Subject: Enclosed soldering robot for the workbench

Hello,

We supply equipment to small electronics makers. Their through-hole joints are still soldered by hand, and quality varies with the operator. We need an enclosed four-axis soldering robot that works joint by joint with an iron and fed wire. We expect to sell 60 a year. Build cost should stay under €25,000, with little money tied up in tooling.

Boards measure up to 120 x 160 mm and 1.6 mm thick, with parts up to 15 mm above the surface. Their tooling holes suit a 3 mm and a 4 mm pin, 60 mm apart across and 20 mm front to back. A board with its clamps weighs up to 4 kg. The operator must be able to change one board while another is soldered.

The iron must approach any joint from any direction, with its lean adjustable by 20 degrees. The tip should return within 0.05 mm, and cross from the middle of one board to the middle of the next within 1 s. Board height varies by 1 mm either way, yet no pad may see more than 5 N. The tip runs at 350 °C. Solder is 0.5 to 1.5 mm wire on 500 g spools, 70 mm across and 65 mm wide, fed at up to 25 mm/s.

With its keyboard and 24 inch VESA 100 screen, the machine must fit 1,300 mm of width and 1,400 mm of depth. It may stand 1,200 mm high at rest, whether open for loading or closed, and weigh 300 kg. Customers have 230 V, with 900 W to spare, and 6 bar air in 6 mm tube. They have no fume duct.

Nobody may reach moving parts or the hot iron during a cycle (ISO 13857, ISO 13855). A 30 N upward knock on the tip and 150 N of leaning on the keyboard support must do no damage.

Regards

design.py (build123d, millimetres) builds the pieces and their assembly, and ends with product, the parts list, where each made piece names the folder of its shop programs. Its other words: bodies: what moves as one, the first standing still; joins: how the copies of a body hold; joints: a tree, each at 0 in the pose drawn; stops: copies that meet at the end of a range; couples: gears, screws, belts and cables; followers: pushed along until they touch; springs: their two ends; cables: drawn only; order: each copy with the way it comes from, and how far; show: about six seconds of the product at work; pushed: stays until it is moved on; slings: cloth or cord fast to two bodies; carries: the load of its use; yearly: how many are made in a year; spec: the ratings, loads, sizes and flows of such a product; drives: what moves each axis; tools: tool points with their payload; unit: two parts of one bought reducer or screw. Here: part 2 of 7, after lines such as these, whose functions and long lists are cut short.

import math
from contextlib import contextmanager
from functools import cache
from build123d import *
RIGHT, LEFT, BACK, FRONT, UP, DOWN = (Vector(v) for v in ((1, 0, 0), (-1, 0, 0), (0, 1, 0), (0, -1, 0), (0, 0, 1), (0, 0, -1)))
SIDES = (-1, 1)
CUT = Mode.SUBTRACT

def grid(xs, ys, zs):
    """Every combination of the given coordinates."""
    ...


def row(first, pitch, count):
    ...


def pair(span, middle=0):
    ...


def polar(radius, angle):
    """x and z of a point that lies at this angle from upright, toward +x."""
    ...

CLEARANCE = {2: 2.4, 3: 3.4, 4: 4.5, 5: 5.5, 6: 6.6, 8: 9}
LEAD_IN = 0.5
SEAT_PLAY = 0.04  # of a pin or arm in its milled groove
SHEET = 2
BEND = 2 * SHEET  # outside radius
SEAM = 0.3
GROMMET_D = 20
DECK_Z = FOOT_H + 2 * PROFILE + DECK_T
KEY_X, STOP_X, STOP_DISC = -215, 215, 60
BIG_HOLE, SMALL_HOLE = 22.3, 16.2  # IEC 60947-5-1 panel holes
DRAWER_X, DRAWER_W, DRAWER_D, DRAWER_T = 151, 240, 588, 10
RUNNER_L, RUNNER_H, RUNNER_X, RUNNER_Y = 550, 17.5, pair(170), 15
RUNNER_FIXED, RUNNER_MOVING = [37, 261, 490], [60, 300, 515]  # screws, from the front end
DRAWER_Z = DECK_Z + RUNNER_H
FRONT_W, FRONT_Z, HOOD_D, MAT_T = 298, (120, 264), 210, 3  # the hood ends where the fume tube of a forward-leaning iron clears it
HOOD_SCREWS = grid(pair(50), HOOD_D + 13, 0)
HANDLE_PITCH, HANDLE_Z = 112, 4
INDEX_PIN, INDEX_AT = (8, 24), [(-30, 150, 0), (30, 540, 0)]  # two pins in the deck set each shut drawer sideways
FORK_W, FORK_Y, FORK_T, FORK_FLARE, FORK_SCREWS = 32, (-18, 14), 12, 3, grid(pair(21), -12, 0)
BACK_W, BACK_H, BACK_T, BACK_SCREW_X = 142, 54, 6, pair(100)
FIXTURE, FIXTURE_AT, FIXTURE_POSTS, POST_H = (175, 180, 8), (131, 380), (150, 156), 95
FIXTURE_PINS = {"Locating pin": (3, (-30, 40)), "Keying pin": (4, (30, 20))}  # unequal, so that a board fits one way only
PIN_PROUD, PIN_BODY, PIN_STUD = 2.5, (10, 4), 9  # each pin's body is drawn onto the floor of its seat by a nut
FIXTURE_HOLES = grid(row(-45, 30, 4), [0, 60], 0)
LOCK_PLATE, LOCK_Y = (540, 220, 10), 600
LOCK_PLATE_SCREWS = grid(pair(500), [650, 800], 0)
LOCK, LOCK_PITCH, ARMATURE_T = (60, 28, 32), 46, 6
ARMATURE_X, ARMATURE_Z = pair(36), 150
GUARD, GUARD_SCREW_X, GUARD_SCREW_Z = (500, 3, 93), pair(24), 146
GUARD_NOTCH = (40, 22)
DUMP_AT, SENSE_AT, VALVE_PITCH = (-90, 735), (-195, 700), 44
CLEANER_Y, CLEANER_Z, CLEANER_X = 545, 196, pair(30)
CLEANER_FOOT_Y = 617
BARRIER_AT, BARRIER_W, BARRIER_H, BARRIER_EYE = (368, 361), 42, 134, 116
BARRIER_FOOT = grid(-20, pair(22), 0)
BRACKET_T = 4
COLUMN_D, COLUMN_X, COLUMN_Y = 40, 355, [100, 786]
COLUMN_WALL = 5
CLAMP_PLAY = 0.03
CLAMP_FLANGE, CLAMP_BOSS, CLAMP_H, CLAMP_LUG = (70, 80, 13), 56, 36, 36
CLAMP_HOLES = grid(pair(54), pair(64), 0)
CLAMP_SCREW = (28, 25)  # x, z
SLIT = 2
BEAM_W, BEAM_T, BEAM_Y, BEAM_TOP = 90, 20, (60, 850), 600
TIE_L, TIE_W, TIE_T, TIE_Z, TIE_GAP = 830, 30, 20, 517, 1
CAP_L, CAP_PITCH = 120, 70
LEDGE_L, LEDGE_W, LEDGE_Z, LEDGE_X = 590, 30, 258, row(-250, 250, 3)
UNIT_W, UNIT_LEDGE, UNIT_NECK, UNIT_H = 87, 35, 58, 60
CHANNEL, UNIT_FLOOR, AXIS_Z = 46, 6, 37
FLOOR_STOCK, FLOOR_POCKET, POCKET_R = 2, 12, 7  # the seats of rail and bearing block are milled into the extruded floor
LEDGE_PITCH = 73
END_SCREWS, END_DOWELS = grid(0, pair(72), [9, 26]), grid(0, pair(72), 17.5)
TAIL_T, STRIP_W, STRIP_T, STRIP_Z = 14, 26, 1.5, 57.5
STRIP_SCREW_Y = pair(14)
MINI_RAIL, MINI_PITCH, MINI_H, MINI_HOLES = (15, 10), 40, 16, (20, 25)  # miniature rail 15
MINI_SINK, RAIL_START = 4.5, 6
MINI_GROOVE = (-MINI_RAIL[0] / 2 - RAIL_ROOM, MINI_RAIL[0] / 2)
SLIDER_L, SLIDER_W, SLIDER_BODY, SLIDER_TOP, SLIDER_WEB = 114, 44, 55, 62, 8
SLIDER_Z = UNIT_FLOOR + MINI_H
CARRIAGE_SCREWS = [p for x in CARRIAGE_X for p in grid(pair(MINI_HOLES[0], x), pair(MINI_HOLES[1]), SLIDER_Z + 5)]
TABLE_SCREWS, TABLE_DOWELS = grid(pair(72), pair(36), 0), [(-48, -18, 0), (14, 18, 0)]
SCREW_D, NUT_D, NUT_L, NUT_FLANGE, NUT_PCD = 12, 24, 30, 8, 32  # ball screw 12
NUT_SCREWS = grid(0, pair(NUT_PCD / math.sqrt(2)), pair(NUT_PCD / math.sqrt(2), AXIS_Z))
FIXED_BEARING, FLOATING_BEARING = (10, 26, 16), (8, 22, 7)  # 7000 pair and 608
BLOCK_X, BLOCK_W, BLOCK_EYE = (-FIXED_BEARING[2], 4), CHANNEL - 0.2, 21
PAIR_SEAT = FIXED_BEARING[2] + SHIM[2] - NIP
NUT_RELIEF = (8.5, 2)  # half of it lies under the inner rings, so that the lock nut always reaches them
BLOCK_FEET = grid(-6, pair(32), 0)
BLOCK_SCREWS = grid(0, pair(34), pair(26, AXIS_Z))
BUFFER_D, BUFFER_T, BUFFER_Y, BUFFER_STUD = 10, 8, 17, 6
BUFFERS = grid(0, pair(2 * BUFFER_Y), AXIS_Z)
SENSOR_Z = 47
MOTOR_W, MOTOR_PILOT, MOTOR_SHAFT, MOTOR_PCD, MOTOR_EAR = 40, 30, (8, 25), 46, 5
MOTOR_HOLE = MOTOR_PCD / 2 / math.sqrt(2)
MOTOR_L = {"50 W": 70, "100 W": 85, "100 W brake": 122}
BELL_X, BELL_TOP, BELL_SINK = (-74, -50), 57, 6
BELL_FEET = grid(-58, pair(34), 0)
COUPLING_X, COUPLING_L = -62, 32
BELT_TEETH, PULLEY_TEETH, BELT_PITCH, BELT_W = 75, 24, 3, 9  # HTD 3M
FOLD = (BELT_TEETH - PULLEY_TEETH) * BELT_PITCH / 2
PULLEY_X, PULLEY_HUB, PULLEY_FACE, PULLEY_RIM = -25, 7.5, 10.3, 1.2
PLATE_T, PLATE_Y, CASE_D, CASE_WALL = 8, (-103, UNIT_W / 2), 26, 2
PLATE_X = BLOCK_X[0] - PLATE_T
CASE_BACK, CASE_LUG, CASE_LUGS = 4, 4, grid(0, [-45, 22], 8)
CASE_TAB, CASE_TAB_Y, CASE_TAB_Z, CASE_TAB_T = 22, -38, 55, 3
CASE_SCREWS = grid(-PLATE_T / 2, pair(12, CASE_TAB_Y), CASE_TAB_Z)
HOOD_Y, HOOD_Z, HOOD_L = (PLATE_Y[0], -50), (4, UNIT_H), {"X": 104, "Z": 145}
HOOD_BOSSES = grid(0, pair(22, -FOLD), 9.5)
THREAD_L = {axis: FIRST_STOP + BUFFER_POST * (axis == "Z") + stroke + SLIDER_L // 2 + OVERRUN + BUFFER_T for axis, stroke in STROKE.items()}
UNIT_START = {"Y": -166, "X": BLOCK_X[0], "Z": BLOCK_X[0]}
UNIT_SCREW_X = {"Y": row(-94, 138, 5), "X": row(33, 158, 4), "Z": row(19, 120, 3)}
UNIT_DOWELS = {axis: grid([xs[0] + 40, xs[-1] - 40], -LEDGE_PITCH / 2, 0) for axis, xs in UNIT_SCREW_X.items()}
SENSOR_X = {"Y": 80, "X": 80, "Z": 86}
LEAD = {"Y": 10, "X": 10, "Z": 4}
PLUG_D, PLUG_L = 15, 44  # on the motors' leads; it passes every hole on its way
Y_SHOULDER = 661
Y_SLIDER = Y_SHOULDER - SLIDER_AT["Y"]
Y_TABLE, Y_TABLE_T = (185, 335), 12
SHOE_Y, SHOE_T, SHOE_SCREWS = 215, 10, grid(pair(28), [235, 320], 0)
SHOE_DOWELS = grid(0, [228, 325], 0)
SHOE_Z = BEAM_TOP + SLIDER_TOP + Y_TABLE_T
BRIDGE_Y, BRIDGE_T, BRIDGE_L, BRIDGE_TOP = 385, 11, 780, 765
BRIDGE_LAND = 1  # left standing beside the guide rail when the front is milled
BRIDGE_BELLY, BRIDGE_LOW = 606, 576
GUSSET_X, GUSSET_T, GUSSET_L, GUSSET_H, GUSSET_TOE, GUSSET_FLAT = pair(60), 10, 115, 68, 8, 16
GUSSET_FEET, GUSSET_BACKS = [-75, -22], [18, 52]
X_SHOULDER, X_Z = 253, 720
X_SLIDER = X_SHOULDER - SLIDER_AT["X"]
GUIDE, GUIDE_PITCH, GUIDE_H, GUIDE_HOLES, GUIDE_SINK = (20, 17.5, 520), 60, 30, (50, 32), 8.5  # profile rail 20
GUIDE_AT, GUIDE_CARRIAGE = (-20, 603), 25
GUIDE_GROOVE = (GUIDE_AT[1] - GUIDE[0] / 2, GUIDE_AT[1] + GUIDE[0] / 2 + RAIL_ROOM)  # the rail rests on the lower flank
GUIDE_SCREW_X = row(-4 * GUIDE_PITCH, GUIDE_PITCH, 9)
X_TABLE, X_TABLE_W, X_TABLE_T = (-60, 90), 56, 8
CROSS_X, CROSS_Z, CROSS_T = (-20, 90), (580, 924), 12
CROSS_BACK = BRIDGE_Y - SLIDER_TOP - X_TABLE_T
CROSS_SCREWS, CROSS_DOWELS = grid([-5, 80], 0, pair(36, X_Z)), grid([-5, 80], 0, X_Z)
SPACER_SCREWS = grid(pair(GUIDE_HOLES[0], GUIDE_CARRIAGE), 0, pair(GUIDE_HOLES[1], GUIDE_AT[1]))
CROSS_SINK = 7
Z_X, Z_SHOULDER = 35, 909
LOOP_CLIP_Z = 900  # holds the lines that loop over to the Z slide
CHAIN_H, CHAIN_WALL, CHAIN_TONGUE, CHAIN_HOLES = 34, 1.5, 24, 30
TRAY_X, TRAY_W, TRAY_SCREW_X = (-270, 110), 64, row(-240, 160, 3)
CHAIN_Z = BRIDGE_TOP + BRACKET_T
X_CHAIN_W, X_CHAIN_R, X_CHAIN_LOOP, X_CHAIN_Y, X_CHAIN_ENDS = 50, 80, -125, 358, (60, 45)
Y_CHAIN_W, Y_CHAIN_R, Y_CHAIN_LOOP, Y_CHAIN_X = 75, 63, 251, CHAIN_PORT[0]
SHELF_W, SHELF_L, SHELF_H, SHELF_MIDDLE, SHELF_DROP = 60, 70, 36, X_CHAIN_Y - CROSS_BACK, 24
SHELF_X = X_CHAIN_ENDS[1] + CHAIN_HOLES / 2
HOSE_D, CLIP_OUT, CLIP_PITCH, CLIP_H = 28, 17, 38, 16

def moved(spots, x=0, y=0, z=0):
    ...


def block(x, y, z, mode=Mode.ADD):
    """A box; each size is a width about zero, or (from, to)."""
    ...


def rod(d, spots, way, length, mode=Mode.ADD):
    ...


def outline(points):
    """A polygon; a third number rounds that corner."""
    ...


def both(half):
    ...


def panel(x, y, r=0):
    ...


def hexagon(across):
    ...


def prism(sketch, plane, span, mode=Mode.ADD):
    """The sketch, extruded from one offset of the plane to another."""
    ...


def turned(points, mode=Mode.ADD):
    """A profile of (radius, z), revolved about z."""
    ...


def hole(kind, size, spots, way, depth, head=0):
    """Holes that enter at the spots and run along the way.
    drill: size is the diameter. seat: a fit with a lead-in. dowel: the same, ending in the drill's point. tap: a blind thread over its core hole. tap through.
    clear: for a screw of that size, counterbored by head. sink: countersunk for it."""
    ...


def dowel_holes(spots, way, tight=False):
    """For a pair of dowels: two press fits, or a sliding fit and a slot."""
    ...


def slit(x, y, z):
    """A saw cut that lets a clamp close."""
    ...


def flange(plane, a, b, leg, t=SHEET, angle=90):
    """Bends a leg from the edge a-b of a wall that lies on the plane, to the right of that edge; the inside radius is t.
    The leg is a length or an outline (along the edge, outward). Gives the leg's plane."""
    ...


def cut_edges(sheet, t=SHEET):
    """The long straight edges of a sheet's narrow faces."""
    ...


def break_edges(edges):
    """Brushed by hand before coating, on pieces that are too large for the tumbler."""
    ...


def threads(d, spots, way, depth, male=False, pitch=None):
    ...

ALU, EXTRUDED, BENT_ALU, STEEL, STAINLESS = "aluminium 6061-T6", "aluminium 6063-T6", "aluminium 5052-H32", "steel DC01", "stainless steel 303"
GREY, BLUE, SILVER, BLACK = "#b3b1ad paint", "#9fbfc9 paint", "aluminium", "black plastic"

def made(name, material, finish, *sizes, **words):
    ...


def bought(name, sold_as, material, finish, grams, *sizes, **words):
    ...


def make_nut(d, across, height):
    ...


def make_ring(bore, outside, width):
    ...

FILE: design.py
# Panel switches: the panel's face lies on z = 0, y points up

BUTTON, KEY_SWITCH, STOP = "lit square push button 16 mm, two contacts on plug-in tabs, 24 V 2 A", "panel key switch 22 mm, 2 positions, two channels, 24 V 2 A", "emergency stop button 22 mm, twist release, 2 NC, 24 V 6 A"


@bought("Button body", BUTTON, "PA6", BLACK, 10, threads=threads(16, [(0, 0, -0.5)], DOWN, 12, True, 1))
def make_button_body():
    with BuildPart() as body:
        prism(panel(25, (-12.5, 25), 1.5), Plane.XY, (0, 2.5))  # with the legend holder
        prism(panel(24, 24, 2), Plane.XY, (2.5, 9))
        block(19, 19, (6, 9), CUT)
        block(10, (15, 23), (1.5, 2.5), CUT)
        rod(16, [(0, 0, 0)], DOWN, 32)
    return body.part


@bought("Green lens", BUTTON, "PC", "#2f8a62 plastic", 1)
@bought("Red lens", BUTTON, "PC", "#c8382c plastic", 1)
@bought("White lens", BUTTON, "PC", "#e2e2e0 plastic", 1)
def make_lens():
    with BuildPart() as lens:
        block(18.8, 18.8, (6, 10.5))
        chamfer(lens.edges().group_by(Axis.Z)[-1], 1)
    return lens.part


bought("Button nut", "panel nut M16 x 1", "PA6", BLACK, 1, 16, 19, 5, threads=threads(16, [(0, 0, 0)], UP, 5, pitch=1))(make_nut)


@bought("Key switch", KEY_SWITCH, "zinc", BLACK, 50, threads=threads(22, [(0, 0, -0.5)], DOWN, 12, True, 1.5) + threads(22, [(0, 0, 2.5)], UP, 8.5, True, 1.5))
def make_key_switch():
    with BuildPart() as body:
        prism(panel(29, (0, 36), 1.5), Plane.XY, (0, 2.5))
        block(12, (18, 33), (1.5, 2.5), CUT)
        turned([(0, -16), (11, -16), (11, 0), (14.5, 0), (14.5, 2.5), (11, 2.5), (11, 19), (10, 20), (0, 20)])
        block(2.1, 7.7, (4, 20), CUT)
        rod(2, [(0, 4, 12)], FRONT, 0.8)  # a sprung tumbler
    return body.part


@bought("Key bezel", KEY_SWITCH, "zinc", "chrome", 6, threads=threads(22, [(0, 0, 2.5)], UP, 8.5, pitch=1.5))
def make_key_bezel():
    with BuildPart() as bezel:
        turned([(11, 2.5), (14.5, 2.5), (14.5, 11, 2), (11, 11)])
    return bezel.part


@bought("Key", KEY_SWITCH, "nickel silver", "nickel", 6)
def make_key():
    with BuildPart() as key:
        block(2, 7.6, (4, 28))
        block(2, (3.15, 4), pair(2.1, 12), CUT)
        rod(21, [(-1, 0, 36)], RIGHT, 2)
        rod(5, [(-1, 0, 40)], RIGHT, 2, CUT)
    return key.part


@bought("Stop button", STOP, "PA6", BLACK, 14, threads=threads(22, [(0, 0, -0.5)], DOWN, 12, True, 1.5))
def make_stop_button():
    with BuildPart() as body:
        turned([(0, -17), (11, -17), (11, 0), (14.75, 0), (14.75, 11), (0, 11)])
    return body.part


@bought("Stop mushroom", STOP, "PA6", "#d2483c plastic", 14)
def make_stop_mushroom():
    with BuildPart() as head:
        turned([(0, 11), (14.5, 11), (15, 24, 12), (19, 36), (19, 44, 4), (0, 46)])
    return head.part


bought("Stop disc", "yellow backing disc 60 mm for emergency stop", "PVC", "#e0b12a plastic", 4, BIG_HOLE, STOP_DISC, 1)(make_ring)


@bought("Contact block", "fixing ring with two contact blocks for 22 mm switches, 24 V 6 A", "PA6", "grey plastic", 32, threads=threads(22, [(0, 0, 0)], UP, 8, pitch=1.5))
def make_contact_block():
    with BuildPart() as contacts:
        rod(29, [(0, 0, 0)], UP, 16)
        block(28, 36, (16, 44))
        block(1, 36, (20, 44), CUT)
        rod(22, [(0, 0, 0)], UP, 15, CUT)
    return contacts.part


# Drawers

RUNNER = "heavy telescopic runner for flat mounting, 53 x 17.5, 550 long, on balls, with rubber stops and hold-out detent, 60 kg"
RUNNER_SHEET, BALL_D, BALL_Z = 2, 4.5, 10.2
RUNNER_W, BALL_ROWS = (53, 42, 31), (45.5, 34.5)  # outer, middle and inner rail; the balls between them


def runner_channel(width, web, lip, turn_in):
    low, high = sorted((web, lip))
    with BuildSketch() as section:
        add(panel(width, (low, high)))
        add(panel(width - 2 * RUNNER_SHEET, (low + RUNNER_SHEET, high - RUNNER_SHEET)), mode=CUT)
        add(panel(width - 2 * RUNNER_SHEET - 2 * turn_in, pair(2 * RUNNER_SHEET + 1, lip)), mode=CUT)
    return section.sketch


@bought("Runner outer rail", RUNNER, "zinc steel", "zinc steel", 700)
def make_runner_outer_rail():
    """Its front end lies on y = 0, its back on z = 0."""
    with BuildPart() as rail:
        prism(runner_channel(RUNNER_W[0], 0, RUNNER_H - 1.8, 1.5), Plane.XZ, (-RUNNER_L, 0))
        rod(BALL_D + 0.1, grid(pair(BALL_ROWS[0]), 0, BALL_Z), BACK, RUNNER_L, CUT)
        block(15, (RUNNER_L - RUNNER_SHEET, RUNNER_L), (0, RUNNER_H - 3))
        hole("clear", 4, grid(0, RUNNER_FIXED, 0), UP, RUNNER_SHEET)
    return rail.part


@bought("Runner middle rail", RUNNER, "zinc steel", "zinc steel", 620)
def make_runner_middle_rail():
    with BuildPart() as rail:
        prism(runner_channel(RUNNER_W[1], 4.4, RUNNER_H - 1.4, 1.5), Plane.XZ, (RUNNER_SHEET - RUNNER_L, -1))
        rod(BALL_D, grid(pair(BALL_ROWS[0]), 0.52 * RUNNER_L, BALL_Z), BACK, 0.44 * RUNNER_L)  # the rows of balls
        rod(BALL_D, grid(pair(BALL_ROWS[1]), 0.04 * RUNNER_L, BALL_Z), BACK, 0.44 * RUNNER_L)
        rod(10, grid(0, RUNNER_FIXED, 0), UP, RUNNER_H, CUT)
    return rail.part


@bought("Runner inner rail", RUNNER, "zinc steel", "zinc steel", 400, threads=threads(4, grid(0, RUNNER_MOVING, RUNNER_H), DOWN, 4))
def make_runner_inner_rail():
    with BuildPart() as rail:
        prism(runner_channel(RUNNER_W[2], RUNNER_H, 7, 0), Plane.XZ, (RUNNER_SHEET - RUNNER_L, 0))
        rod(BALL_D + 0.1, grid(pair(BALL_ROWS[1]), 0, BALL_Z), BACK, RUNNER_L, CUT)
        rod(8, grid(0, RUNNER_MOVING, RUNNER_H), DOWN, 4)  # pressed-in nuts
        rod(4, grid(0, RUNNER_MOVING, RUNNER_H), DOWN, 4, CUT)
        rod(10, grid(0, RUNNER_FIXED, 0), UP, RUNNER_H, CUT)
    return rail.part


DRAWER_SCREWS = grid(RUNNER_X, [RUNNER_Y + y for y in RUNNER_MOVING], 0)
INDEX_SCREWS = [p for x, y, _ in INDEX_AT for p in moved(FORK_SCREWS, x, y)]
POSTS = grid(pair(FIXTURE_POSTS[0]), pair(FIXTURE_POSTS[1]), 0)


@made("Drawer plate", ALU, SILVER)
def make_drawer_plate():
    """The holes for the fixture's posts suit either side."""
    posts = [p for side in SIDES for p in moved(POSTS, side * (FIXTURE_AT[0] - DRAWER_X), FIXTURE_AT[1], DRAWER_T)]
    with BuildPart() as plate:
        prism(panel(DRAWER_W, (SHEET, DRAWER_D), 3), Plane.XY, (0, DRAWER_T))
        hole("clear", 4, moved(DRAWER_SCREWS + INDEX_SCREWS, z=DRAWER_T), DOWN, DRAWER_T, head=4.5)
        hole("tap through", 5, posts, DOWN, DRAWER_T)
        hole("tap through", 4, moved(HOOD_SCREWS, z=DRAWER_T), DOWN, DRAWER_T)
        hole("tap", 5, grid(pair(HANDLE_PITCH), SHEET, HANDLE_Z), BACK, 13)
        hole("tap", 5, grid(BACK_SCREW_X, DRAWER_D, DRAWER_T / 2), FRONT, 12)
    return plate.part


@made("Index fork", ALU, "grey steel")
def make_index_fork():
    """Hangs under the drawer, and runs onto its pin in the last 14 of the way in"""
    (front, rear), w, slot = FORK_Y, FORK_W / 2, (INDEX_PIN[0] + SEAT_PLAY) / 2
    with BuildPart() as fork:
        prism(outline(both([(w, front, 2), (w, rear, 2), (slot + FORK_FLARE, rear), (slot, 3), (slot, -slot - 2, 3.5)])), Plane.XY, (-FORK_T, 0))
        hole("tap through", 4, FORK_SCREWS, DOWN, FORK_T)
    return fork.part


@made("Drawer front", STEEL, BLUE)
def make_drawer_front():
    """Front, top and rear wall of the hood in one; z = 0 is the drawer plate's underside."""
    half, face = FRONT_W / 2 - BEND, Plane.XZ.offset(-SHEET)
    low, high = FRONT_Z[0] - DRAWER_Z, FRONT_Z[1] - DRAWER_Z - BEND
    drop = high - DRAWER_T - BEND
    with BuildPart() as front:
        prism(panel(2 * half, (low, high)), face, (0, SHEET))
        flange(face, (-half, low), (-half, high - 1), 12, angle=-90)
        flange(face, (half, high - 1), (half, low), 12, angle=-90)
        top = flange(face, (1 - half, high), (half - 1, high), HOOD_D - 2 * BEND, angle=-90)
        rear = flange(top, (0, HOOD_D - 2 * BEND), (2 * half - 2, HOOD_D - 2 * BEND), drop, angle=-90)
        flange(rear, (half - 41, drop), (half + 39, drop), 20)
        break_edges([e for e in cut_edges(front.part) if not math.isclose(e.center().Z, high - drop)])  # the rear wall's lower edge faces the plate
        rod(CLEARANCE[5], grid(pair(HANDLE_PITCH), 0, HANDLE_Z), BACK, SHEET, CUT)
        rod(CLEARANCE[5], moved(HOOD_SCREWS, z=DRAWER_T), UP, SHEET, CUT)
    return front.part


@made("Mat", "rubber EPDM", "black rubber")
def make_mat():
    """Dissipative rubber."""
    with BuildPart() as mat:
        prism(panel(FRONT_W, (BEND, HOOD_D), 2), Plane.XY, (0, MAT_T))
    return mat.part


HANDLE_FOOT, HANDLE_W = 12, 24


@bought("Handle", "bow handle, 112 mm between holes, polyamide", "PA6-GF30", BLACK, 48, 40)
def make_handle(height):
    """Its feet stand on y = 0, the bow points to -y."""
    half = HANDLE_PITCH / 2
    side = [(half + 11, 0), (half + 11, -17, 4), (half - 5, -height, 6), (half - 16, 8 - height, 5), (half - 11, 0)]
    bow = [*side[:3], *[(-p[0], *p[1:]) for p in side[2::-1]], *[(-p[0], *p[1:]) for p in side[:2:-1]], *side[3:]]
    with BuildPart() as handle:
        prism(outline(bow), Plane.XY, HANDLE_W)
        hole("clear", 5, grid(pair(HANDLE_PITCH), -height, 0), BACK, height, head=height - HANDLE_FOOT)
    return handle.part


@made("Drawer back", ALU, "#a9b4b8 paint")
def make_drawer_back():
    with BuildPart() as back:
        prism(panel(BACK_W, (0, BACK_H), 2), Plane.XZ, (-BACK_T, 0))
        hole("clear", 5, grid(BACK_SCREW_X, BACK_T, DRAWER_T / 2), FRONT, BACK_T)
        hole("clear", 4, grid(ARMATURE_X, BACK_T, ARMATURE_Z - DRAWER_Z), FRONT, BACK_T)
    return back.part


@made("Fixture plate", ALU, SILVER)
def make_fixture_plate():
    w, d, t = FIXTURE
    pins = [(*spot, t) for _, spot in FIXTURE_PINS.values()]
    with BuildPart() as plate:
        prism(panel(w, d, 2), Plane.XY, (0, t))
        hole("sink", 5, moved(POSTS, z=t), DOWN, t)
        hole("seat", PIN_BODY[0], pins, DOWN, PIN_BODY[1])
        hole("clear", 4, pins, DOWN, t)
        hole("tap through", 4, moved(FIXTURE_HOLES, z=t), DOWN, t)
    return plate.part


LOCK_Z = DECK_Z + LOCK_PLATE[2]
LOCK_SCREWS = grid(pair(LOCK_PITCH), LOCK[1] / 2, 0)
VALVE_SCREWS = grid(pair(VALVE_PITCH), 0, 0)


@made("Lock plate", ALU, SILVER)
def make_lock_plate():
    w, d, t = LOCK_PLATE
    spots = [p for side in SIDES for p in moved(LOCK_SCREWS, side * DRAWER_X, LOCK_Y)] + moved(VALVE_SCREWS, *DUMP_AT) + moved(VALVE_SCREWS, *SENSE_AT) + grid(CLEANER_X, CLEANER_FOOT_Y, 0)
    with BuildPart() as plate:
        prism(panel(w, (LOCK_Y, LOCK_Y + d), 3), Plane.XY, (0, t))
        hole("clear", 6, moved(LOCK_PLATE_SCREWS, z=t), DOWN, t)
        hole("tap through", 4, moved(spots, z=t), DOWN, t)
    return plate.part


LOCK_GUARD = grid(GUARD_SCREW_X, LOCK[1], GUARD_SCREW_Z - LOCK_Z)


@bought("Drawer lock", "magnetic guard lock with coded two-channel sensor, 24 V 4 W, 500 N, 20 N latching when off", "steel", "zinc steel", 330, threads=threads(4, LOCK_GUARD, FRONT, 7))
def make_drawer_lock():
    with BuildPart() as lock:
        prism(panel(LOCK[0], (0, LOCK[1]), 2), Plane.XY, (0, LOCK[2]))
        hole("clear", 4, LOCK_SCREWS, UP, LOCK[2])
        rod(4, LOCK_GUARD, FRONT, 7, CUT)
    return lock.part


@bought("Armature", "armature plate 56 x 26 x 6 for holding magnet", "steel", "zinc steel", 66, threads=threads(4, grid(ARMATURE_X, 0, 0), BACK, ARMATURE_T))
def make_armature():
    with BuildPart() as plate:
        block(56, (0, ARMATURE_T), 26)
        rod(4, grid(ARMATURE_X, 0, 0), BACK, ARMATURE_T, CUT)
    return plate.part


@made("Guard", "acrylic", "clear")
def make_guard():
    w, t, h = GUARD
    nx, nz = GUARD_NOTCH[0] / 2, GUARD_NOTCH[1]
    with BuildPart() as guard:
        prism(outline([(-w / 2, 1, 2), (-nx, 1), (-nx, nz, 5), (nx, nz, 5), (nx, 1), (w / 2, 1, 2), (w / 2, h, 3), (-w / 2, h, 3)]), Plane.XZ, (-t, 0))
        rod(5, [(side * DRAWER_X + x, 0, z) for side in SIDES for x, _, z in LOCK_GUARD], BACK, t, CUT)
    return guard.part


VALVE_EAR = 8


@bought("Dump valve", "3/2 solenoid valve G1/8, 24 V 2 W, vents when off", "aluminium", SILVER, 190, 40)
@bought("Pressure switch", "pressure switch G1/8, 0 to 10 bar, 24 V", "aluminium", "grey plastic", 80, 24)
def make_floor_valve(height):
    with BuildPart() as valve:
        prism(panel(VALVE_PITCH + 12, 30, 2), Plane.XY, (0, VALVE_EAR))
        prism(panel(32, 30, 2), Plane.XY, (VALVE_EAR, height))
        rod(11, grid(pair(16), 15, 16), BACK, 10)
        rod(14, [(0, 0, height)], UP, 8)
        hole("clear", 4, VALVE_SCREWS, UP, VALVE_EAR)
    return valve.part


@made("Cleaner bracket", BENT_ALU, SILVER)
def make_cleaner_bracket():
    """Its foot lies on z = 0."""
    t, root = BRACKET_T, LOCK_Y + 4
    rise = CLEANER_Z - LOCK_Z - 4 * t
    with BuildPart() as bracket:
        prism(panel(50, (root, CLEANER_FOOT_Y + 8)), Plane.XY, (0, t))
        upright = flange(Plane.XY, (25, root), (-25, root), rise, t)
        flange(upright, (0, rise), (50, rise), root - CLEANER_Y + 10, t, -90)
        rod(CLEARANCE[4], grid(CLEANER_X, CLEANER_FOOT_Y, 0), UP, t, CUT)
        rod(CLEARANCE[4], grid(CLEANER_X, CLEANER_Y, CLEANER_Z - LOCK_Z), DOWN, t, CUT)
    return bracket.part


CLEANER = "rotary brush tip cleaner, 24 V 5 W"


@bought("Tip cleaner", CLEANER, "aluminium", BLACK, 420, threads=threads(4, grid(CLEANER_X, 0, 0), UP, 6))
def make_tip_cleaner():
    with BuildPart() as case:
        prism(panel(66, (-38, 44), 4), Plane.XY, (0, 38))
        prism(panel(58, (-34, 10), 2), Plane.XY, (8, 38), CUT)
        rod(4, grid(CLEANER_X, 0, 0), UP, 6, CUT)
    return case.part


@bought("Cleaner brush", CLEANER, "brass", "brass", 20)
def make_cleaner_brush():
    with BuildPart() as brush:
        rod(6, [(0, -34, 0)], BACK, 44)
        rod(25, [(0, -30, 0)], BACK, 36)
    return brush.part


@made("Barrier post", BENT_ALU, SILVER)
def make_barrier_post():
    """Carries the light barrier that checks the tip. Its outer face lies on x = 0, the foot points to -x."""
    t, half, wall = BRACKET_T, BARRIER_W / 2, Plane.YZ.offset(-BRACKET_T)
    with BuildPart() as post:
        prism(outline([(-half, 2 * t), (half, 2 * t), (half, BARRIER_H, 12), (-half, BARRIER_H, 12)]), wall, (0, t))
        flange(wall, (half, 2 * t), (-half, 2 * t), 24, t, -90)
        rod(CLEARANCE[4], BARRIER_FOOT, UP, t, CUT)
        rod(CLEARANCE[3], grid(0, 0, [BARRIER_EYE, BARRIER_EYE - 25]), LEFT, t, CUT)
    return post.part


@bought("Light barrier", "through-beam sensor, 24 V", "PBT", BLACK, 18, threads=threads(3, grid(0, 0, [0, -25]), LEFT, 6))
def make_light_barrier():
    with BuildPart() as sensor:
        block((-18, 0), 12, (-29, 5))
        rod(8, [(-18, 0, -4)], LEFT, 1)
        rod(3, grid(0, 0, [0, -25]), LEFT, 6, CUT)
    return sensor.part


# Columns and beams

COLUMN_L = BEAM_TOP - BEAM_T - DECK_Z


@made("Column", "structural steel S355", "chrome")
def make_column():
    with BuildPart() as column:
        rod(COLUMN_D, [(0, 0, 0)], UP, COLUMN_L)
        chamfer(column.edges().filter_by(GeomType.CIRCLE), 1)
        rod(COLUMN_D - 2 * COLUMN_WALL, [(0, 0, 0)], UP, COLUMN_L, CUT)
    return column.part


@made("Column clamp", ALU, SILVER)
def make_column_clamp():
    w, d, t = CLAMP_FLANGE
    x, z = CLAMP_SCREW
    with BuildPart() as clamp:
        prism(panel(w, d, 3), Plane.XY, (0, t))
        with BuildSketch(Plane.XY.offset(t)) as boss:
            Circle(CLAMP_BOSS / 2)
            add(panel((0, w / 2), CLAMP_LUG))
            fillet([v for v in boss.vertices() if 0 < v.X < w / 2 - 1 and abs(v.Y) > 1], 8)
        extrude(amount=CLAMP_H - t)
        hole("seat", COLUMN_D + CLAMP_PLAY, [(0, 0, CLAMP_H)], DOWN, CLAMP_H)
        hole("clear", 6, moved(CLAMP_HOLES, z=t), DOWN, t)
        hole("clear", 6, [(x, -CLAMP_LUG / 2, z)], BACK, CLAMP_LUG / 2)
        hole("tap through", 6, [(x, SLIT / 2, z)], BACK, (CLAMP_LUG - SLIT) / 2)
        slit((COLUMN_D / 2 - 1, w / 2), SLIT, (0, CLAMP_H))
    return clamp.part


@made("Beam", ALU, SILVER)
def make_beam():
    with BuildPart() as beam:
        block(BEAM_W, BEAM_Y, (-BEAM_T, 0))
        hole("tap through", 6, [p for y in COLUMN_Y for p in moved(CLAMP_HOLES, y=y)], DOWN, BEAM_T)
        hole("tap", 5, grid(pair(LEDGE_PITCH), [Y_SHOULDER - x for x in UNIT_SCREW_X["Y"]], 0), DOWN, 12)
        dowel_holes([(y, Y_SHOULDER - x, 0) for x, y, _ in UNIT_DOWELS["Y"]], DOWN, tight=True)
    return beam.part


@made("Tie bar", ALU, SILVER)
def make_tie_bar():
    """The columns' axes lie on y = 0."""
    with BuildPart() as bar:
        block(TIE_L, (TIE_GAP, TIE_GAP + TIE_W), (0, TIE_T))
        rod(COLUMN_D, grid(pair(2 * COLUMN_X), 0, 0), UP, TIE_T, CUT)
        hole("tap", 8, [(x + u, TIE_GAP, TIE_T / 2) for x in pair(2 * COLUMN_X) for u in pair(CAP_PITCH)], BACK, 19)
    return bar.part


CAP_SINK = 8.5

@made("Tie cap", ALU, SILVER)
def make_tie_cap():
    with BuildPart() as cap:
        block(CAP_L, (-TIE_GAP - TIE_W, -TIE_GAP), (0, TIE_T))
        rod(COLUMN_D, [(0, 0, 0)], UP, TIE_T, CUT)
        hole("clear", 8, grid(pair(CAP_PITCH), -TIE_GAP - TIE_W, TIE_T / 2), BACK, TIE_W, head=CAP_SINK)
    return cap.part


@made("Rear rail", ALU, SILVER)
def make_rear_rail():
    with BuildPart() as rail:
        block(LEDGE_L, (-LEDGE_W, 0), LEDGE_W)
        hole("tap", 6, grid(LEDGE_X, 0, 0), FRONT, 12)
    return rail.part


# Linear units

def unit_outline(top):
    w, neck = UNIT_W / 2, UNIT_NECK / 2
    return [(w, 0, 1), (w, UNIT_LEDGE, 1), (neck, UNIT_LEDGE, 3), (neck, top, 1)]


def housing_section():
    w, c = UNIT_W / 2, CHANNEL / 2
    side = unit_outline(UNIT_H)
    groove = [(w, 16), (w - 1, 16.5), (w - 1, 18.5), (w, 19)]
    return outline(both([side[0], *groove, *side[1:], (c, UNIT_H, 1), (c, UNIT_FLOOR + FLOOR_STOCK)]))


def rail_length(axis):
    return THREAD_L[axis] - RAIL_START - 2


def rail_holes(axis):
    count = int((rail_length(axis) - 12) // MINI_PITCH) + 1
    return row(RAIL_START + (rail_length(axis) - (count - 1) * MINI_PITCH) / 2, MINI_PITCH, count)


@made("Y housing", EXTRUDED, SILVER, "Y")
@made("X housing", EXTRUDED, SILVER, "X")
@made("Z housing", EXTRUDED, SILVER, "Z")
def make_housing(axis):
    start, end = UNIT_START[axis], THREAD_L[axis]
    with BuildPart() as housing:
        prism(housing_section(), Plane.YZ, (start, end))
        milled = (UNIT_FLOOR, UNIT_FLOOR + FLOOR_STOCK)
        block((start, end), MINI_GROOVE, milled, CUT)
        prism(panel((start - POCKET_R, FLOOR_POCKET), CHANNEL, POCKET_R), Plane.XY, milled, CUT)
        dowel_holes(UNIT_DOWELS[axis], UP)
        dowel_holes(moved(END_DOWELS, end), LEFT, tight=True)
        hole("clear", 5, grid(UNIT_SCREW_X[axis], pair(LEDGE_PITCH), UNIT_LEDGE), DOWN, UNIT_LEDGE)
        hole("tap through", 3, grid(rail_holes(axis), 0, 0), UP, UNIT_FLOOR)
        hole("sink", 4, BLOCK_FEET, UP, UNIT_FLOOR)
        if axis == "Y":
            hole("tap through", 4, BELL_FEET, UP, UNIT_FLOOR)
        hole("tap", 4, moved(END_SCREWS, end), LEFT, 12)
        hole("tap", 4, moved(END_SCREWS, start), RIGHT, 12)
        hole("tap through", 8, [(SENSOR_X[axis], UNIT_NECK / 2, SENSOR_Z)], FRONT, (UNIT_NECK - CHANNEL) / 2)
    return housing.part


def rail_section(width, height, waist, play=0):
    w, n, h = width / 2 + play, waist / 2 + play, height
    return outline(both([(w, -play), (w, 0.45 * h), (n, 0.58 * h), (n, 0.68 * h), (w, 0.8 * h), (w, 0.95 * h + play), (w - 0.05 * h, h + play)]))


MINI = "profile rail and carriage miniature 15, standard, 4.61 kN"


@bought("Y rail", MINI, "bearing steel", "ground steel", 510, "Y")
@bought("X rail", MINI, "bearing steel", "ground steel", 560, "X")
@bought("Z rail", MINI, "bearing steel", "ground steel", 330, "Z")
def make_rail(axis):
    with BuildPart() as rail:
        prism(rail_section(*MINI_RAIL, 12.6), Plane.YZ, (RAIL_START, RAIL_START + rail_length(axis)))
        hole("clear", 3, grid(rail_holes(axis), 0, MINI_RAIL[1]), DOWN, MINI_RAIL[1], head=MINI_SINK)
    return rail.part


MINI_TAPS = grid(pair(MINI_HOLES[0]), pair(MINI_HOLES[1]), MINI_H)


@bought("Carriage", MINI, "bearing steel", "ground steel", 59, threads=threads(3, MINI_TAPS, DOWN, 4))
def make_carriage():
    with BuildPart() as carriage:
        block(26.7, 32, (4, MINI_H))
        block(42, 31, (4, MINI_H - 0.6))  # end caps with wipers
        prism(rail_section(*MINI_RAIL, 12.6, 0.05), Plane.YZ, 44, CUT)
        rod(3, MINI_TAPS, DOWN, 4, CUT)
    return carriage.part


@made("Slider", ALU, SILVER)
def make_slider():
    end = -SLIDER_L / 2
    with BuildPart() as slider:
        block(SLIDER_L, SLIDER_W, (SLIDER_Z, SLIDER_TOP))
        block(SLIDER_L, SLIDER_W - 2 * SLIDER_WEB, (SLIDER_BODY, SLIDER_TOP), CUT)  # the cover strip runs through
        hole("drill", SCREW_D + 2, [(end, 0, AXIS_Z)], RIGHT, SLIDER_L)
        hole("seat", NUT_D, [(end, 0, AXIS_Z)], RIGHT, NUT_L + 0.5)
        hole("tap", 4, moved(NUT_SCREWS, end), RIGHT, 10)
        dowel_holes(moved(TABLE_DOWELS, z=SLIDER_TOP), DOWN, tight=True)
        hole("clear", 3, [(x, y, SLIDER_TOP) for x, y, _ in CARRIAGE_SCREWS], DOWN, SLIDER_TOP - SLIDER_Z, head=SLIDER_TOP - CARRIAGE_SCREWS[0][2])
        hole("tap", 4, moved(TABLE_SCREWS, z=SLIDER_TOP), DOWN, 10)
    return slider.part


def ball_screw_name(axis):
    return f"ball screw and nut 12 x {LEAD[axis]}, C5, thread {THREAD_L[axis]} long"


def thrust_journal(start, face):
    """From its start: the lock nut's thread, a relief at the face of the 7000 pair, and the pair's journal."""
    r, neck, (near, far) = FIXED_BEARING[0] / 2, NUT_RELIEF[0] / 2, pair(NUT_RELIEF[1], face)
    return [(4, start), (r, start), (r, near), (neck, near), (neck, far), (r - 0.005, far), (r - 0.005, face + FIXED_BEARING[2])]


def thrust_thread(start, face):
    return threads(FIXED_BEARING[0], [(0, 0, start)], UP, face - NUT_RELIEF[1] / 2 - start, True, 1)


def make_ball_screw(axis):
    """Along z, with the shoulder for the fixed bearing on z = 0; the floating bearing's seat is k5. The ball thread is drawn plain."""
    r, top, seat = SCREW_D / 2, THREAD_L[axis], FLOATING_BEARING[0] / 2 + 0.003
    clip = top + FLOATING_BEARING[2]
    with BuildPart() as screw:
        turned([(0, -45), (3.5, -45), (4, -44.5), *thrust_journal(PULLEY_X, BLOCK_X[0]), (r, 0), (r, top), (seat, top),
                (seat, clip), (3.8, clip), (3.8, clip + 0.9), (seat, clip + 0.9), (seat, clip + 2.5), (3.5, clip + 3), (0, clip + 3)])
    return screw.part


def make_ball_nut():
    """Its flange seats on z = 0."""
    with BuildPart() as nut:
        rod(40, [(0, 0, 0)], DOWN, NUT_FLANGE)
        block(40, 30, (-NUT_FLANGE, 0), Mode.INTERSECT)
        turned([(0, 0), (NUT_D / 2 - 0.01, 0), (NUT_D / 2 - 0.01, NUT_L - 0.8), (NUT_D / 2 - 0.8, NUT_L), (0, NUT_L)])
        Cylinder(SCREW_D / 2, 3 * NUT_L, mode=CUT)
        hole("clear", 4, [(y, z - AXIS_Z, 0) for _, y, z in NUT_SCREWS], DOWN, NUT_FLANGE)
    return nut.part


for axis in "YXZ":
    bought(f"{axis} ball screw", ball_screw_name(axis), "bearing steel", "bright steel", round(0.8 * THREAD_L[axis] + 25), axis,
           threads=threads(SCREW_D, [(0, 0, 0)], UP, THREAD_L[axis], True, LEAD[axis]) + thrust_thread(PULLEY_X, BLOCK_X[0]))(make_ball_screw)
    bought(f"{axis} ball nut", ball_screw_name(axis), "bearing steel", "grey steel", 140, threads=threads(SCREW_D, [(0, 0, -NUT_FLANGE)], UP, NUT_FLANGE + NUT_L, pitch=LEAD[axis]))(make_ball_nut)
bought("Screw lock nut", "precision lock nut M10 x 1", "steel", "black steel", 7, 10, 14, PLATE_T, threads=threads(10, [(0, 0, 0)], UP, PLATE_T, pitch=1))(make_nut)


@bought("Circlip", "external circlip DIN 471, 8 x 0.8", "spring steel", "black steel", 0.2, flexible=True)
def make_circlip():
    with BuildPart() as clip:
        add(make_ring(7.6, 11, 0.8))
        block(1, (0, 6), (0, 0.8), CUT)
    return clip.part


@made("Bearing block", ALU, SILVER)
def make_bearing_block():
    with BuildPart() as bearer:
        block(BLOCK_X, BLOCK_W, (UNIT_FLOOR, STRIP_Z))
        hole("drill", BLOCK_EYE, [(BLOCK_X[0], 0, AXIS_Z)], RIGHT, BLOCK_X[1] - BLOCK_X[0])
        hole("seat", FIXED_BEARING[1], [(BLOCK_X[0], 0, AXIS_Z)], RIGHT, PAIR_SEAT)
        hole("tap", 4, moved(BUFFERS, BLOCK_X[1]), LEFT, BUFFER_STUD + 1)
        hole("tap", 4, moved(BLOCK_SCREWS, BLOCK_X[0]), RIGHT, 10)
        hole("tap", 4, moved(BLOCK_FEET, z=UNIT_FLOOR), UP, 11)
        hole("tap", 3, grid(BLOCK_FEET[0][0], STRIP_SCREW_Y, STRIP_Z), DOWN, 5.5)
    return bearer.part


TAIL_SINK = 4.5


@made("Bearing cap", ALU, SILVER)
def make_bearing_cap():
    """Closes a Y unit's bearing block, as the motor plate does on X and Z."""
    with BuildPart() as cap:
        block((PLATE_X, BLOCK_X[0]), BLOCK_W, (UNIT_FLOOR + 1, BELL_TOP))
        hole("drill", BLOCK_EYE, [(PLATE_X, 0, AXIS_Z)], RIGHT, PLATE_T)
        hole("clear", 4, moved(BLOCK_SCREWS, PLATE_X), RIGHT, PLATE_T, head=TAIL_SINK)
    return cap.part


@made("End plate", ALU, SILVER, True)
@made("Head plate", ALU, SILVER, False)
def make_end_plate(tail):
    """Its inner face lies on x = 0. The tail's holds the floating bearing; the one behind a Y motor lets its plug through."""
    with BuildPart() as plate:
        prism(outline(both(unit_outline(STRIP_Z))), Plane.YZ, (0, TAIL_T))
        if tail:
            hole("drill", 14, [(0, 0, AXIS_Z)], RIGHT, 11)
            hole("seat", FLOATING_BEARING[1], [(0, 0, AXIS_Z)], RIGHT, FLOATING_BEARING[2] + 0.3)
            hole("tap", 4, BUFFERS, RIGHT, BUFFER_STUD + 1)
            dowel_holes(END_DOWELS, RIGHT)
        else:
            hole("seat", PLUG_D + 5, [(0, 0, AXIS_Z)], RIGHT, TAIL_T)
        hole("clear", 4, moved(END_SCREWS, TAIL_T), LEFT, TAIL_T, head=TAIL_SINK)
        hole("tap", 3, grid(TAIL_T / 2, STRIP_SCREW_Y, STRIP_Z), DOWN, 5.5)
    return plate.part


def strip_screws(axis):
    return grid([UNIT_START[axis] - TAIL_T / 2 if axis == "Y" else BLOCK_FEET[0][0], THREAD_L[axis] + TAIL_T / 2], STRIP_SCREW_Y, STRIP_Z + STRIP_T)


@made("Y strip", "stainless steel 304", "stainless steel", "Y")
@made("X strip", "stainless steel 304", "stainless steel", "X")
@made("Z strip", "stainless steel 304", "stainless steel", "Z")
def make_strip(axis):
    spots = strip_screws(axis)
    with BuildPart() as strip:
        prism(panel((spots[0][0] - TAIL_T / 2, spots[-1][0] + TAIL_T / 2), STRIP_W, 1), Plane.XY, (STRIP_Z, STRIP_Z + STRIP_T))
        rod(CLEARANCE[3], spots, DOWN, STRIP_T, CUT)
    return strip.part


@bought("Home switch", "inductive proximity switch M8, 2 mm range on all metals, 24 V", "stainless steel", "stainless steel", 12, threads=threads(8, [(0, 0, 0)], DOWN, 5.8, True))
def make_home_switch():
    with BuildPart() as switch:
        rod(8, [(0, 0, -5.8)], UP, 22)
        prism(hexagon(12), Plane.XY, (0, 3))
    return switch.part


MOTOR_TAPPED = [(s * MOTOR_HOLE, s * MOTOR_HOLE, 0) for s in SIDES]
MOTOR_PLAIN = [(s * MOTOR_HOLE, -s * MOTOR_HOLE, 0) for s in SIDES]


def make_motor(kind):
    """The flange lies on z = 0, the shaft points to +z; brake and encoder are in the rear."""
    length = MOTOR_L[kind]
    with BuildPart() as motor:
        prism(panel(MOTOR_W, MOTOR_W, 3), Plane.XY, (-MOTOR_EAR, 0))
        prism(outline([p for k in range(4) for p in (polar(21.5, 90 * k - 21.5), polar(21.5, 90 * k + 21.5))]), Plane.XY, (18 - length, -MOTOR_EAR))
        rod(9, moved(MOTOR_TAPPED + MOTOR_PLAIN, z=-MOTOR_EAR), DOWN, length, CUT)
        rod(36, [(0, 0, -length)], UP, 18)
        rod(MOTOR_PILOT - 0.02, [(0, 0, 0)], UP, 2.5)
        rod(MOTOR_SHAFT[0] + 0.04, [(0, 0, 2.5)], DOWN, length - 12, CUT)
        rod(18.6, [(0, 0, -10)], DOWN, 32, CUT)
        rod(4, MOTOR_TAPPED, DOWN, MOTOR_EAR, CUT)
        hole("clear", 4, MOTOR_PLAIN, DOWN, MOTOR_EAR)
    return motor.part


def make_rotor(kind):
    with BuildPart() as rotor:
        rod(MOTOR_SHAFT[0], [(0, 0, MOTOR_SHAFT[1])], DOWN, MOTOR_SHAFT[1] + MOTOR_L[kind] - 15)
        chamfer(rotor.edges().sort_by(Axis.Z)[-1], LEAD_IN)
        rod(18, [(0, 0, -10.1)], DOWN, 31.8)
    return rotor.part


for kind, torque, grams in (("50 W", 0.16, 300), ("100 W", 0.32, 420), ("100 W brake", 0.32, 640)):
    sold_as = f"servo motor 40 mm, 48 V {kind}, {torque} N m, 3000 rpm, multi-turn absolute encoder without battery"
    bought(f"Motor {kind}", sold_as, "aluminium", "black paint", grams, kind, threads=threads(4, MOTOR_TAPPED, DOWN, MOTOR_EAR))(make_motor)
    bought(f"Rotor {kind}", sold_as, "steel", "ground steel", 90, kind)(make_rotor)


@bought("Motor plug", "keyed in-line plug and socket, M12 size, for servo leads, 63 V 8 A", "PA6", BLACK, 22)
def make_motor_plug():
    r, h = PLUG_D / 2, PLUG_L / 2
    with BuildPart() as plug:
        turned([(3.5, -h), (5, -h), (r - 1, 8 - h), (r - 1, -6), (r, -6), (r, 6), (r - 1, 6), (r - 1, h - 8), (5, h), (3.5, h)])
    return plug.part


def motor_holes(spots, y):
    """The motor's holes in a unit's y and z, for a motor whose x lies along the unit's y."""
    return [(y + u, v) for u, v, _ in spots]


@made("Motor bell", ALU, SILVER)
def make_motor_bell():
    """Holds a Y motor in line with the screw; with the coupling slid back, both lift out from above."""
    rear, length = BELL_X[0], BELL_X[1] - BELL_X[0]
    with BuildPart() as bell:
        block(BELL_X, BLOCK_W, (UNIT_FLOOR, BELL_TOP))
        hole("drill", 25, [(rear, 0, AXIS_Z)], RIGHT, length)
        hole("seat", MOTOR_PILOT, [(rear, 0, AXIS_Z)], RIGHT, 4)
        hole("tap", 4, [(rear, y, AXIS_Z + z) for y, z in motor_holes(MOTOR_PLAIN, 0)], RIGHT, 8)
        hole("clear", 4, moved(BELL_FEET, z=BELL_TOP), DOWN, BELL_TOP - UNIT_FLOOR, head=BELL_SINK)
        hole("drill", 6, [(COUPLING_X + 5, 6, BELL_TOP)], DOWN, 14)  # for the coupling's key
    return bell.part


@bought("Coupling", "backlash-free jaw coupling 20 x 32 with clamp hubs, bores 8, 3 N m", "aluminium", SILVER, 22)
def make_coupling():
    with BuildPart() as coupling:
        turned([(4, 0), (10, 0), (10, 11), (9, 11), (9, COUPLING_L - 11), (10, COUPLING_L - 11), (10, COUPLING_L), (4, COUPLING_L)])
        block(0.6, (0, 10), (0, 9), CUT)
        block(0.6, (0, 10), (COUPLING_L - 9, COUPLING_L), CUT)
    return coupling.part


FOLD_SCREWS = [(0, y, AXIS_Z - z) for y, z in motor_holes(MOTOR_TAPPED, -FOLD)]
PLATE_SCREWS = BLOCK_SCREWS + [p for p in END_SCREWS if p[2] > UNIT_LEDGE / 2]


@made("Motor plate", ALU, SILVER)
def make_motor_plate():
    """Its inner face lies on x = 0. The motor slides 1 each way to tension the belt."""
    with BuildPart() as plate:
        prism(panel(PLATE_Y, (0, UNIT_H), 4), Plane.YZ, (-PLATE_T, 0))
        prism(panel(pair(CASE_TAB + 6, CASE_TAB_Y), (CASE_TAB_Z, UNIT_H + 5), 2.5), Plane.YZ, (-PLATE_T, 0), CUT)
        with BuildSketch(Plane.YZ):
            with Locations((-FOLD, AXIS_Z)):
                SlotCenterToCenter(2, MOTOR_PILOT + 0.2)
            with Locations(*[p[1:] for p in FOLD_SCREWS]):
                SlotCenterToCenter(2, CLEARANCE[4])
        extrude(amount=-PLATE_T, mode=CUT)
        hole("drill", BLOCK_EYE, [(-PLATE_T, 0, AXIS_Z)], RIGHT, PLATE_T)
        hole("clear", 4, moved(PLATE_SCREWS, -PLATE_T), RIGHT, PLATE_T)
        hole("clear", 3, moved(HOOD_BOSSES, -PLATE_T), RIGHT, PLATE_T)
        hole("tap through", 3, moved(CASE_LUGS, -PLATE_T), RIGHT, PLATE_T)
        hole("tap", 3, CASE_SCREWS, DOWN, 7)
    return plate.part


def case_blank(low, top):
    """The belt case and its back are cut from one shape, whose rim lies on x = 0."""
    with BuildPart() as blank:
        prism(panel(PLATE_Y, (0, UNIT_H), 4), Plane.YZ, (-CASE_D, 0))
        fillet(blank.faces().sort_by(Axis.X)[0].edges(), 1.5)
        block((-CASE_D, 0), PLATE_Y, (low, top), Mode.INTERSECT)
    return blank.part


@made("Belt back", "PA12", "#a9a8a5 paint")
def make_belt_back():
    with BuildPart() as back:
        add(case_blank(0, CASE_BACK))
        for _, y, z in CASE_LUGS:
            prism(panel(pair(10, y), (1, z + 5), 2), Plane.YZ, (-CASE_LUG, 0))
        hole("clear", 3, CASE_LUGS, LEFT, CASE_LUG)
    return back.part


@made("Belt case", "PA12", "#a9a8a5 paint")
def make_belt_case():
    """Slides off toward the front, where the belt is changed."""
    w = CASE_WALL
    with BuildPart() as case:
        add(case_blank(CASE_BACK + SEAM, UNIT_H))
        prism(panel((PLATE_Y[0] + w, PLATE_Y[1] - w), (0, UNIT_H - w), 2), Plane.YZ, (w - CASE_D, 0), CUT)
        block((-6, 0), pair(CASE_TAB, CASE_TAB_Y), (CASE_TAB_Z, UNIT_H))
        block((0, PLATE_T - SEAM), pair(CASE_TAB, CASE_TAB_Y), (CASE_TAB_Z, CASE_TAB_Z + CASE_TAB_T))
        hole("clear", 3, moved(CASE_SCREWS, PLATE_T), UP, CASE_TAB_T)
    return case.part


@made("X motor cover", "PA12", "#a9a8a5 paint", "X")
@made("Z motor cover", "PA12", "#5d5c59 paint", "Z")
def make_motor_cover(axis):
    w, length = CASE_WALL, HOOD_L[axis]
    with BuildPart() as cover:
        prism(panel(HOOD_Y, HOOD_Z, 4), Plane.YZ, (0, length))
        fillet(cover.faces().sort_by(Axis.X)[-1].edges(), 1.5)
        prism(panel((HOOD_Y[0] + w, HOOD_Y[1] - w), (HOOD_Z[0] + w, HOOD_Z[1] - w), 2), Plane.YZ, (0, length - w), CUT)
        rod(8, HOOD_BOSSES, RIGHT, 14)
        rod(2.3, HOOD_BOSSES, RIGHT, 11, CUT)
        rod(GROMMET_D, [(length, -FOLD, AXIS_Z)], LEFT, w, CUT)
    return cover.part


PULLEY = "timing pulley HTD 3M, 24 teeth, 9 mm belt, bore 8"
PULLEY_SETS = [Vector(4, 0, PULLEY_HUB / 2), Vector(0, 4, PULLEY_HUB / 2)]


def pulley_threads(male, length):
    return [t for p, way in zip(PULLEY_SETS, (RIGHT, BACK)) for t in threads(4, [p], way, length, male)]


@bought("Pulley", PULLEY, "aluminium", SILVER, 14, threads=pulley_threads(False, 4))
def make_pulley():
    tip = PULLEY_TEETH * BELT_PITCH / (2 * math.pi) - 0.38
    groove = outline([(0.3, 1), (-1.28, 0.92, 0.88), (-1.28, -0.92, 0.88), (0.3, -1)])
    with BuildPart() as pulley:
        with BuildSketch(Plane.XY.offset(PULLEY_HUB + PULLEY_RIM)):
            Circle(tip)
            with PolarLocations(tip, PULLEY_TEETH):
                add(groove, mode=CUT)
        extrude(amount=PULLEY_FACE)
        rod(16, [(0, 0, 0)], UP, PULLEY_HUB)
        rod(26, grid(0, 0, [PULLEY_HUB, PULLEY_HUB + PULLEY_RIM + PULLEY_FACE]), UP, PULLEY_RIM)
        rod(MOTOR_SHAFT[0], [(0, 0, 0)], UP, 30, CUT)
        for way in (RIGHT, BACK):
            rod(4.06, [(0, 0, PULLEY_HUB / 2)], way, 9, CUT)
    return pulley.part


@bought("Pulley set screws", PULLEY, "steel 45H", "black steel", 0.5, threads=pulley_threads(True, 3))
def make_pulley_set_screws():
    with BuildPart() as screws:
        for p, way in zip(PULLEY_SETS, (RIGHT, BACK)):
            rod(4, [p], way, 3)
            prism(hexagon(2), Plane(p, z_dir=way), (1.5, 3), CUT)
    return screws.part


def on_loop(s, h, r, run):
    """The point that lies s along a belt round two equal wheels, clockwise from the top of the first, and h outside its pitch line."""
    half, s = divmod(s, run + math.pi * r)
    x, y = (s, r + h) if s < run else (run + (r + h) * math.sin((s - run) / r), (r + h) * math.cos((s - run) / r))
    return (run - x, -y) if half else (x, y)


@bought("Belt", "timing belt round-tooth 3 mm, 9 wide, endless, 225 long, 75 teeth", "rubber", "black rubber", 4.4, flexible=True)
def make_belt():
    r = PULLEY_TEETH * BELT_PITCH / (2 * math.pi)
    tooth = [(-1.1, 0), (-0.85, 0.55), (-0.4, 1.1), (0.4, 1.1), (0.85, 0.55), (1.1, 0)]
    inside = [on_loop((k + 0.5) * BELT_PITCH + u, -0.38 - deep, r, FOLD) for k in range(BELT_TEETH) for u, deep in tooth]
    with BuildPart() as belt:
        with BuildSketch():
            with Locations((FOLD / 2, 0)):
                SlotCenterToCenter(FOLD, 2 * r + 1.6)
            add(outline(inside), mode=CUT)
        extrude(amount=BELT_W / 2, both=True)
    return belt.part


# Bridge

TABLE_SINK = 4.5


@made("Y table", ALU, SILVER)
def make_y_table():
    with BuildPart() as table:
        prism(panel(BEAM_W, Y_TABLE, 2), Plane.XY, (0, Y_TABLE_T))
        hole("clear", 4, [(y, Y_SLIDER + x, Y_TABLE_T) for x, y, _ in TABLE_SCREWS], DOWN, Y_TABLE_T, head=TABLE_SINK)
        hole("tap through", 6, moved(SHOE_SCREWS, z=Y_TABLE_T), DOWN, Y_TABLE_T)
        hole("tap", 5, grid(pair(64), Y_TABLE[0], Y_TABLE_T / 2), BACK, 8)  # for a transport lock
        dowel_holes([(y, Y_SLIDER - x, 0) for x, y, _ in TABLE_DOWELS], UP)
        dowel_holes(moved(SHOE_DOWELS, z=Y_TABLE_T), DOWN, tight=True)
    return table.part


SHOE_GUSSETS = grid(GUSSET_X, [BRIDGE_Y + y for y in GUSSET_FEET], 0)


@made("Bridge shoe", ALU, SILVER)
def make_bridge_shoe():
    with BuildPart() as shoe:
        prism(panel(BEAM_W, (SHOE_Y, BRIDGE_Y + BRIDGE_T), 2), Plane.XY, (0, SHOE_T))
        hole("clear", 6, SHOE_SCREWS, UP, SHOE_T)
        hole("sink", 5, SHOE_GUSSETS, UP, SHOE_T)
        dowel_holes(SHOE_DOWELS, UP)
    return shoe.part


@made("Gusset", ALU, SILVER)
def make_gusset():
    with BuildPart() as gusset:
        prism(outline([(0, 0), (0, GUSSET_H), (-GUSSET_FLAT, GUSSET_H), (-GUSSET_L, GUSSET_TOE), (-GUSSET_L, 0)]), Plane.YZ, GUSSET_T)
        hole("tap", 5, grid(0, GUSSET_FEET, 0), UP, 12)
        hole("tap", 5, grid(0, 0, GUSSET_BACKS), FRONT, 10)
    return gusset.part


BRIDGE_FOOT = SHOE_Z + SHOE_T
BRIDGE_SCREWS = grid([x + u for x in pair(2 * COLUMN_X) for u in GUSSET_X], 0, [BRIDGE_FOOT + z for z in GUSSET_BACKS])
BRIDGE_TOP_SCREWS = grid(TRAY_SCREW_X + pair(CHAIN_HOLES, Y_CHAIN_X), BRIDGE_T / 2, BRIDGE_TOP)


@made("Bridge", ALU, SILVER)
def make_bridge():
    """Its milled front lies on y = 0: the seats of X unit, guide rail and gussets in one plane."""
    side = [(BRIDGE_BELLY / 2, BRIDGE_LOW, 4), (BRIDGE_BELLY / 2, BRIDGE_FOOT, 6), (BRIDGE_L / 2, BRIDGE_FOOT), (BRIDGE_L / 2, BRIDGE_TOP)]
    with BuildPart() as bridge:
        prism(outline(both(side)), Plane.XZ, (-BRIDGE_T, BRIDGE_LAND))
        for band in ((X_Z - UNIT_W / 2 - 1, BRIDGE_TOP), GUIDE_GROOVE):
            block(BRIDGE_L, (-BRIDGE_LAND, 0), band, CUT)
        dowel_holes([(X_SHOULDER - x, 0, X_Z - y) for x, y, _ in UNIT_DOWELS["X"]], BACK, tight=True)
        hole("clear", 5, BRIDGE_SCREWS, BACK, BRIDGE_T)
        hole("tap through", 5, grid([X_SHOULDER - x for x in UNIT_SCREW_X["X"]], 0, pair(LEDGE_PITCH, X_Z)) + moved(grid(GUIDE_SCREW_X, 0, GUIDE_AT[1]), GUIDE_AT[0]), BACK, BRIDGE_T)
        hole("tap", 4, BRIDGE_TOP_SCREWS, DOWN, 10)
    return bridge.part


BIG_RAIL = "profile rail and carriage 20, long, 520 long, 21.2 kN"
GUIDE_TAPS, SEAL_SCREWS = grid(pair(GUIDE_HOLES[0]), pair(GUIDE_HOLES[1]), GUIDE_H), grid(0, pair(32), 12)


@bought("Guide rail", BIG_RAIL, "bearing steel", "ground steel", 1150)
def make_guide_rail():
    with BuildPart() as rail:
        prism(rail_section(*GUIDE[:2], 14.6), Plane.YZ, GUIDE[2])
        hole("clear", 5, grid(GUIDE_SCREW_X, 0, GUIDE[1]), DOWN, GUIDE[1], head=GUIDE_SINK)
    return rail.part


@bought("Guide carriage", BIG_RAIL, "bearing steel", "ground steel", 370, threads=threads(5, GUIDE_TAPS, DOWN, 6) + threads(3, moved(SEAL_SCREWS, 33), LEFT, 5) + threads(3, moved(SEAL_SCREWS, -33), RIGHT, 5))
def make_guide_carriage():
    with BuildPart() as carriage:
        block(66, 44, (4.6, GUIDE_H))
        prism(rail_section(*GUIDE[:2], 14.6, 0.05), Plane.YZ, 66, CUT)
        rod(5, GUIDE_TAPS, DOWN, 6, CUT)
        for side in SIDES:
            rod(3, moved(SEAL_SCREWS, 33 * side), LEFT * side, 5, CUT)
    return carriage.part


@bought("Guide seal", BIG_RAIL, "NBR", "#7d2a26 plastic", 10)
def make_guide_seal():
    with BuildPart() as seal:
        block((33, 46), 43, (4.6, GUIDE_H - 1.5))
        prism(rail_section(*GUIDE[:2], 14.6, -0.2), Plane.YZ, 100, CUT)  # its lip wipes the rail
        prism(rail_section(*GUIDE[:2], 14.6, 0.5), Plane.YZ, 90, CUT)
        hole("clear", 3, moved(SEAL_SCREWS, 46), LEFT, 13, head=5)
    return seal.part


SPACER_T = BRIDGE_Y - GUIDE_H - CROSS_BACK


@made("Guide spacer", ALU, SILVER)
def make_guide_spacer():
    """Faced to the gap measured on each bridge, so that the two guides of X don't strain each other."""
    with BuildPart() as spacer:
        prism(panel(66, 44, 2), Plane.XY, (0, SPACER_T))
        hole("clear", 5, moved(GUIDE_TAPS, z=SPACER_T - GUIDE_H), DOWN, SPACER_T)
    return spacer.part


@made("X table", ALU, SILVER)
def make_x_table():
    """Its front lies on y = 0."""
    with BuildPart() as table:
        prism(panel(X_TABLE, X_TABLE_W, 4), Plane.XZ, (-X_TABLE_T, 0))
        hole("clear", 4, [(X_SLIDER + x, 0, y) for x, y, _ in TABLE_SCREWS], BACK, X_TABLE_T, head=TABLE_SINK)
        hole("tap through", 5, moved(CROSS_SCREWS, z=-X_Z), BACK, X_TABLE_T)
        dowel_holes([(X_SLIDER - x, X_TABLE_T, -y) for x, y, _ in TABLE_DOWELS], FRONT)
        dowel_holes(moved(CROSS_DOWELS, z=-X_Z), BACK, tight=True)
    return table.part


SHELF_SCREWS = grid(pair(CHAIN_HOLES), 0, -SHELF_DROP)
X_SHELF_Z, Y_SHELF_Z = CHAIN_Z + 2 * X_CHAIN_R, CHAIN_Z + 2 * Y_CHAIN_R


@made("Cross plate", ALU, SILVER)
def make_cross_plate():
    """Its front lies on y = 0."""
    with BuildPart() as plate:
        prism(panel(CROSS_X, CROSS_Z, 2), Plane.XZ, (-CROSS_T, 0))
        hole("clear", 5, CROSS_SCREWS + SPACER_SCREWS, BACK, CROSS_T, head=CROSS_SINK)
        hole("tap through", 5, grid(pair(LEDGE_PITCH, Z_X), 0, [Z_SHOULDER - x for x in UNIT_SCREW_X["Z"]]), BACK, CROSS_T)
        hole("tap through", 4, moved(SHELF_SCREWS, SHELF_X, z=X_SHELF_Z), BACK, CROSS_T)
        hole("tap", 4, grid(CROSS_X[1], CROSS_T / 2, pair(CLIP_PITCH, LOOP_CLIP_Z)), LEFT, 8)
        dowel_holes(moved(CROSS_DOWELS, y=CROSS_T), FRONT)
        dowel_holes([(Z_X + y, 0, Z_SHOULDER - x) for x, y, _ in UNIT_DOWELS["Z"]], BACK, tight=True)
    return plate.part


@made("X chain tray", BENT_ALU, SILVER)
def make_x_chain_tray():
    """The bridge's front lies on y = 0."""
    with BuildPart() as tray:
        prism(panel(TRAY_X, (BRIDGE_T - TRAY_W, BRIDGE_T), 3), Plane.XY, (0, BRACKET_T))
        rod(CLEARANCE[4], grid(TRAY_SCREW_X, BRIDGE_T / 2, 0), UP, BRACKET_T, CUT)
        hole("tap through", 4, grid(X_CHAIN_ENDS[0], pair(CHAIN_HOLES, X_CHAIN_Y - BRIDGE_Y), BRACKET_T), DOWN, BRACKET_T)
    return tray.part
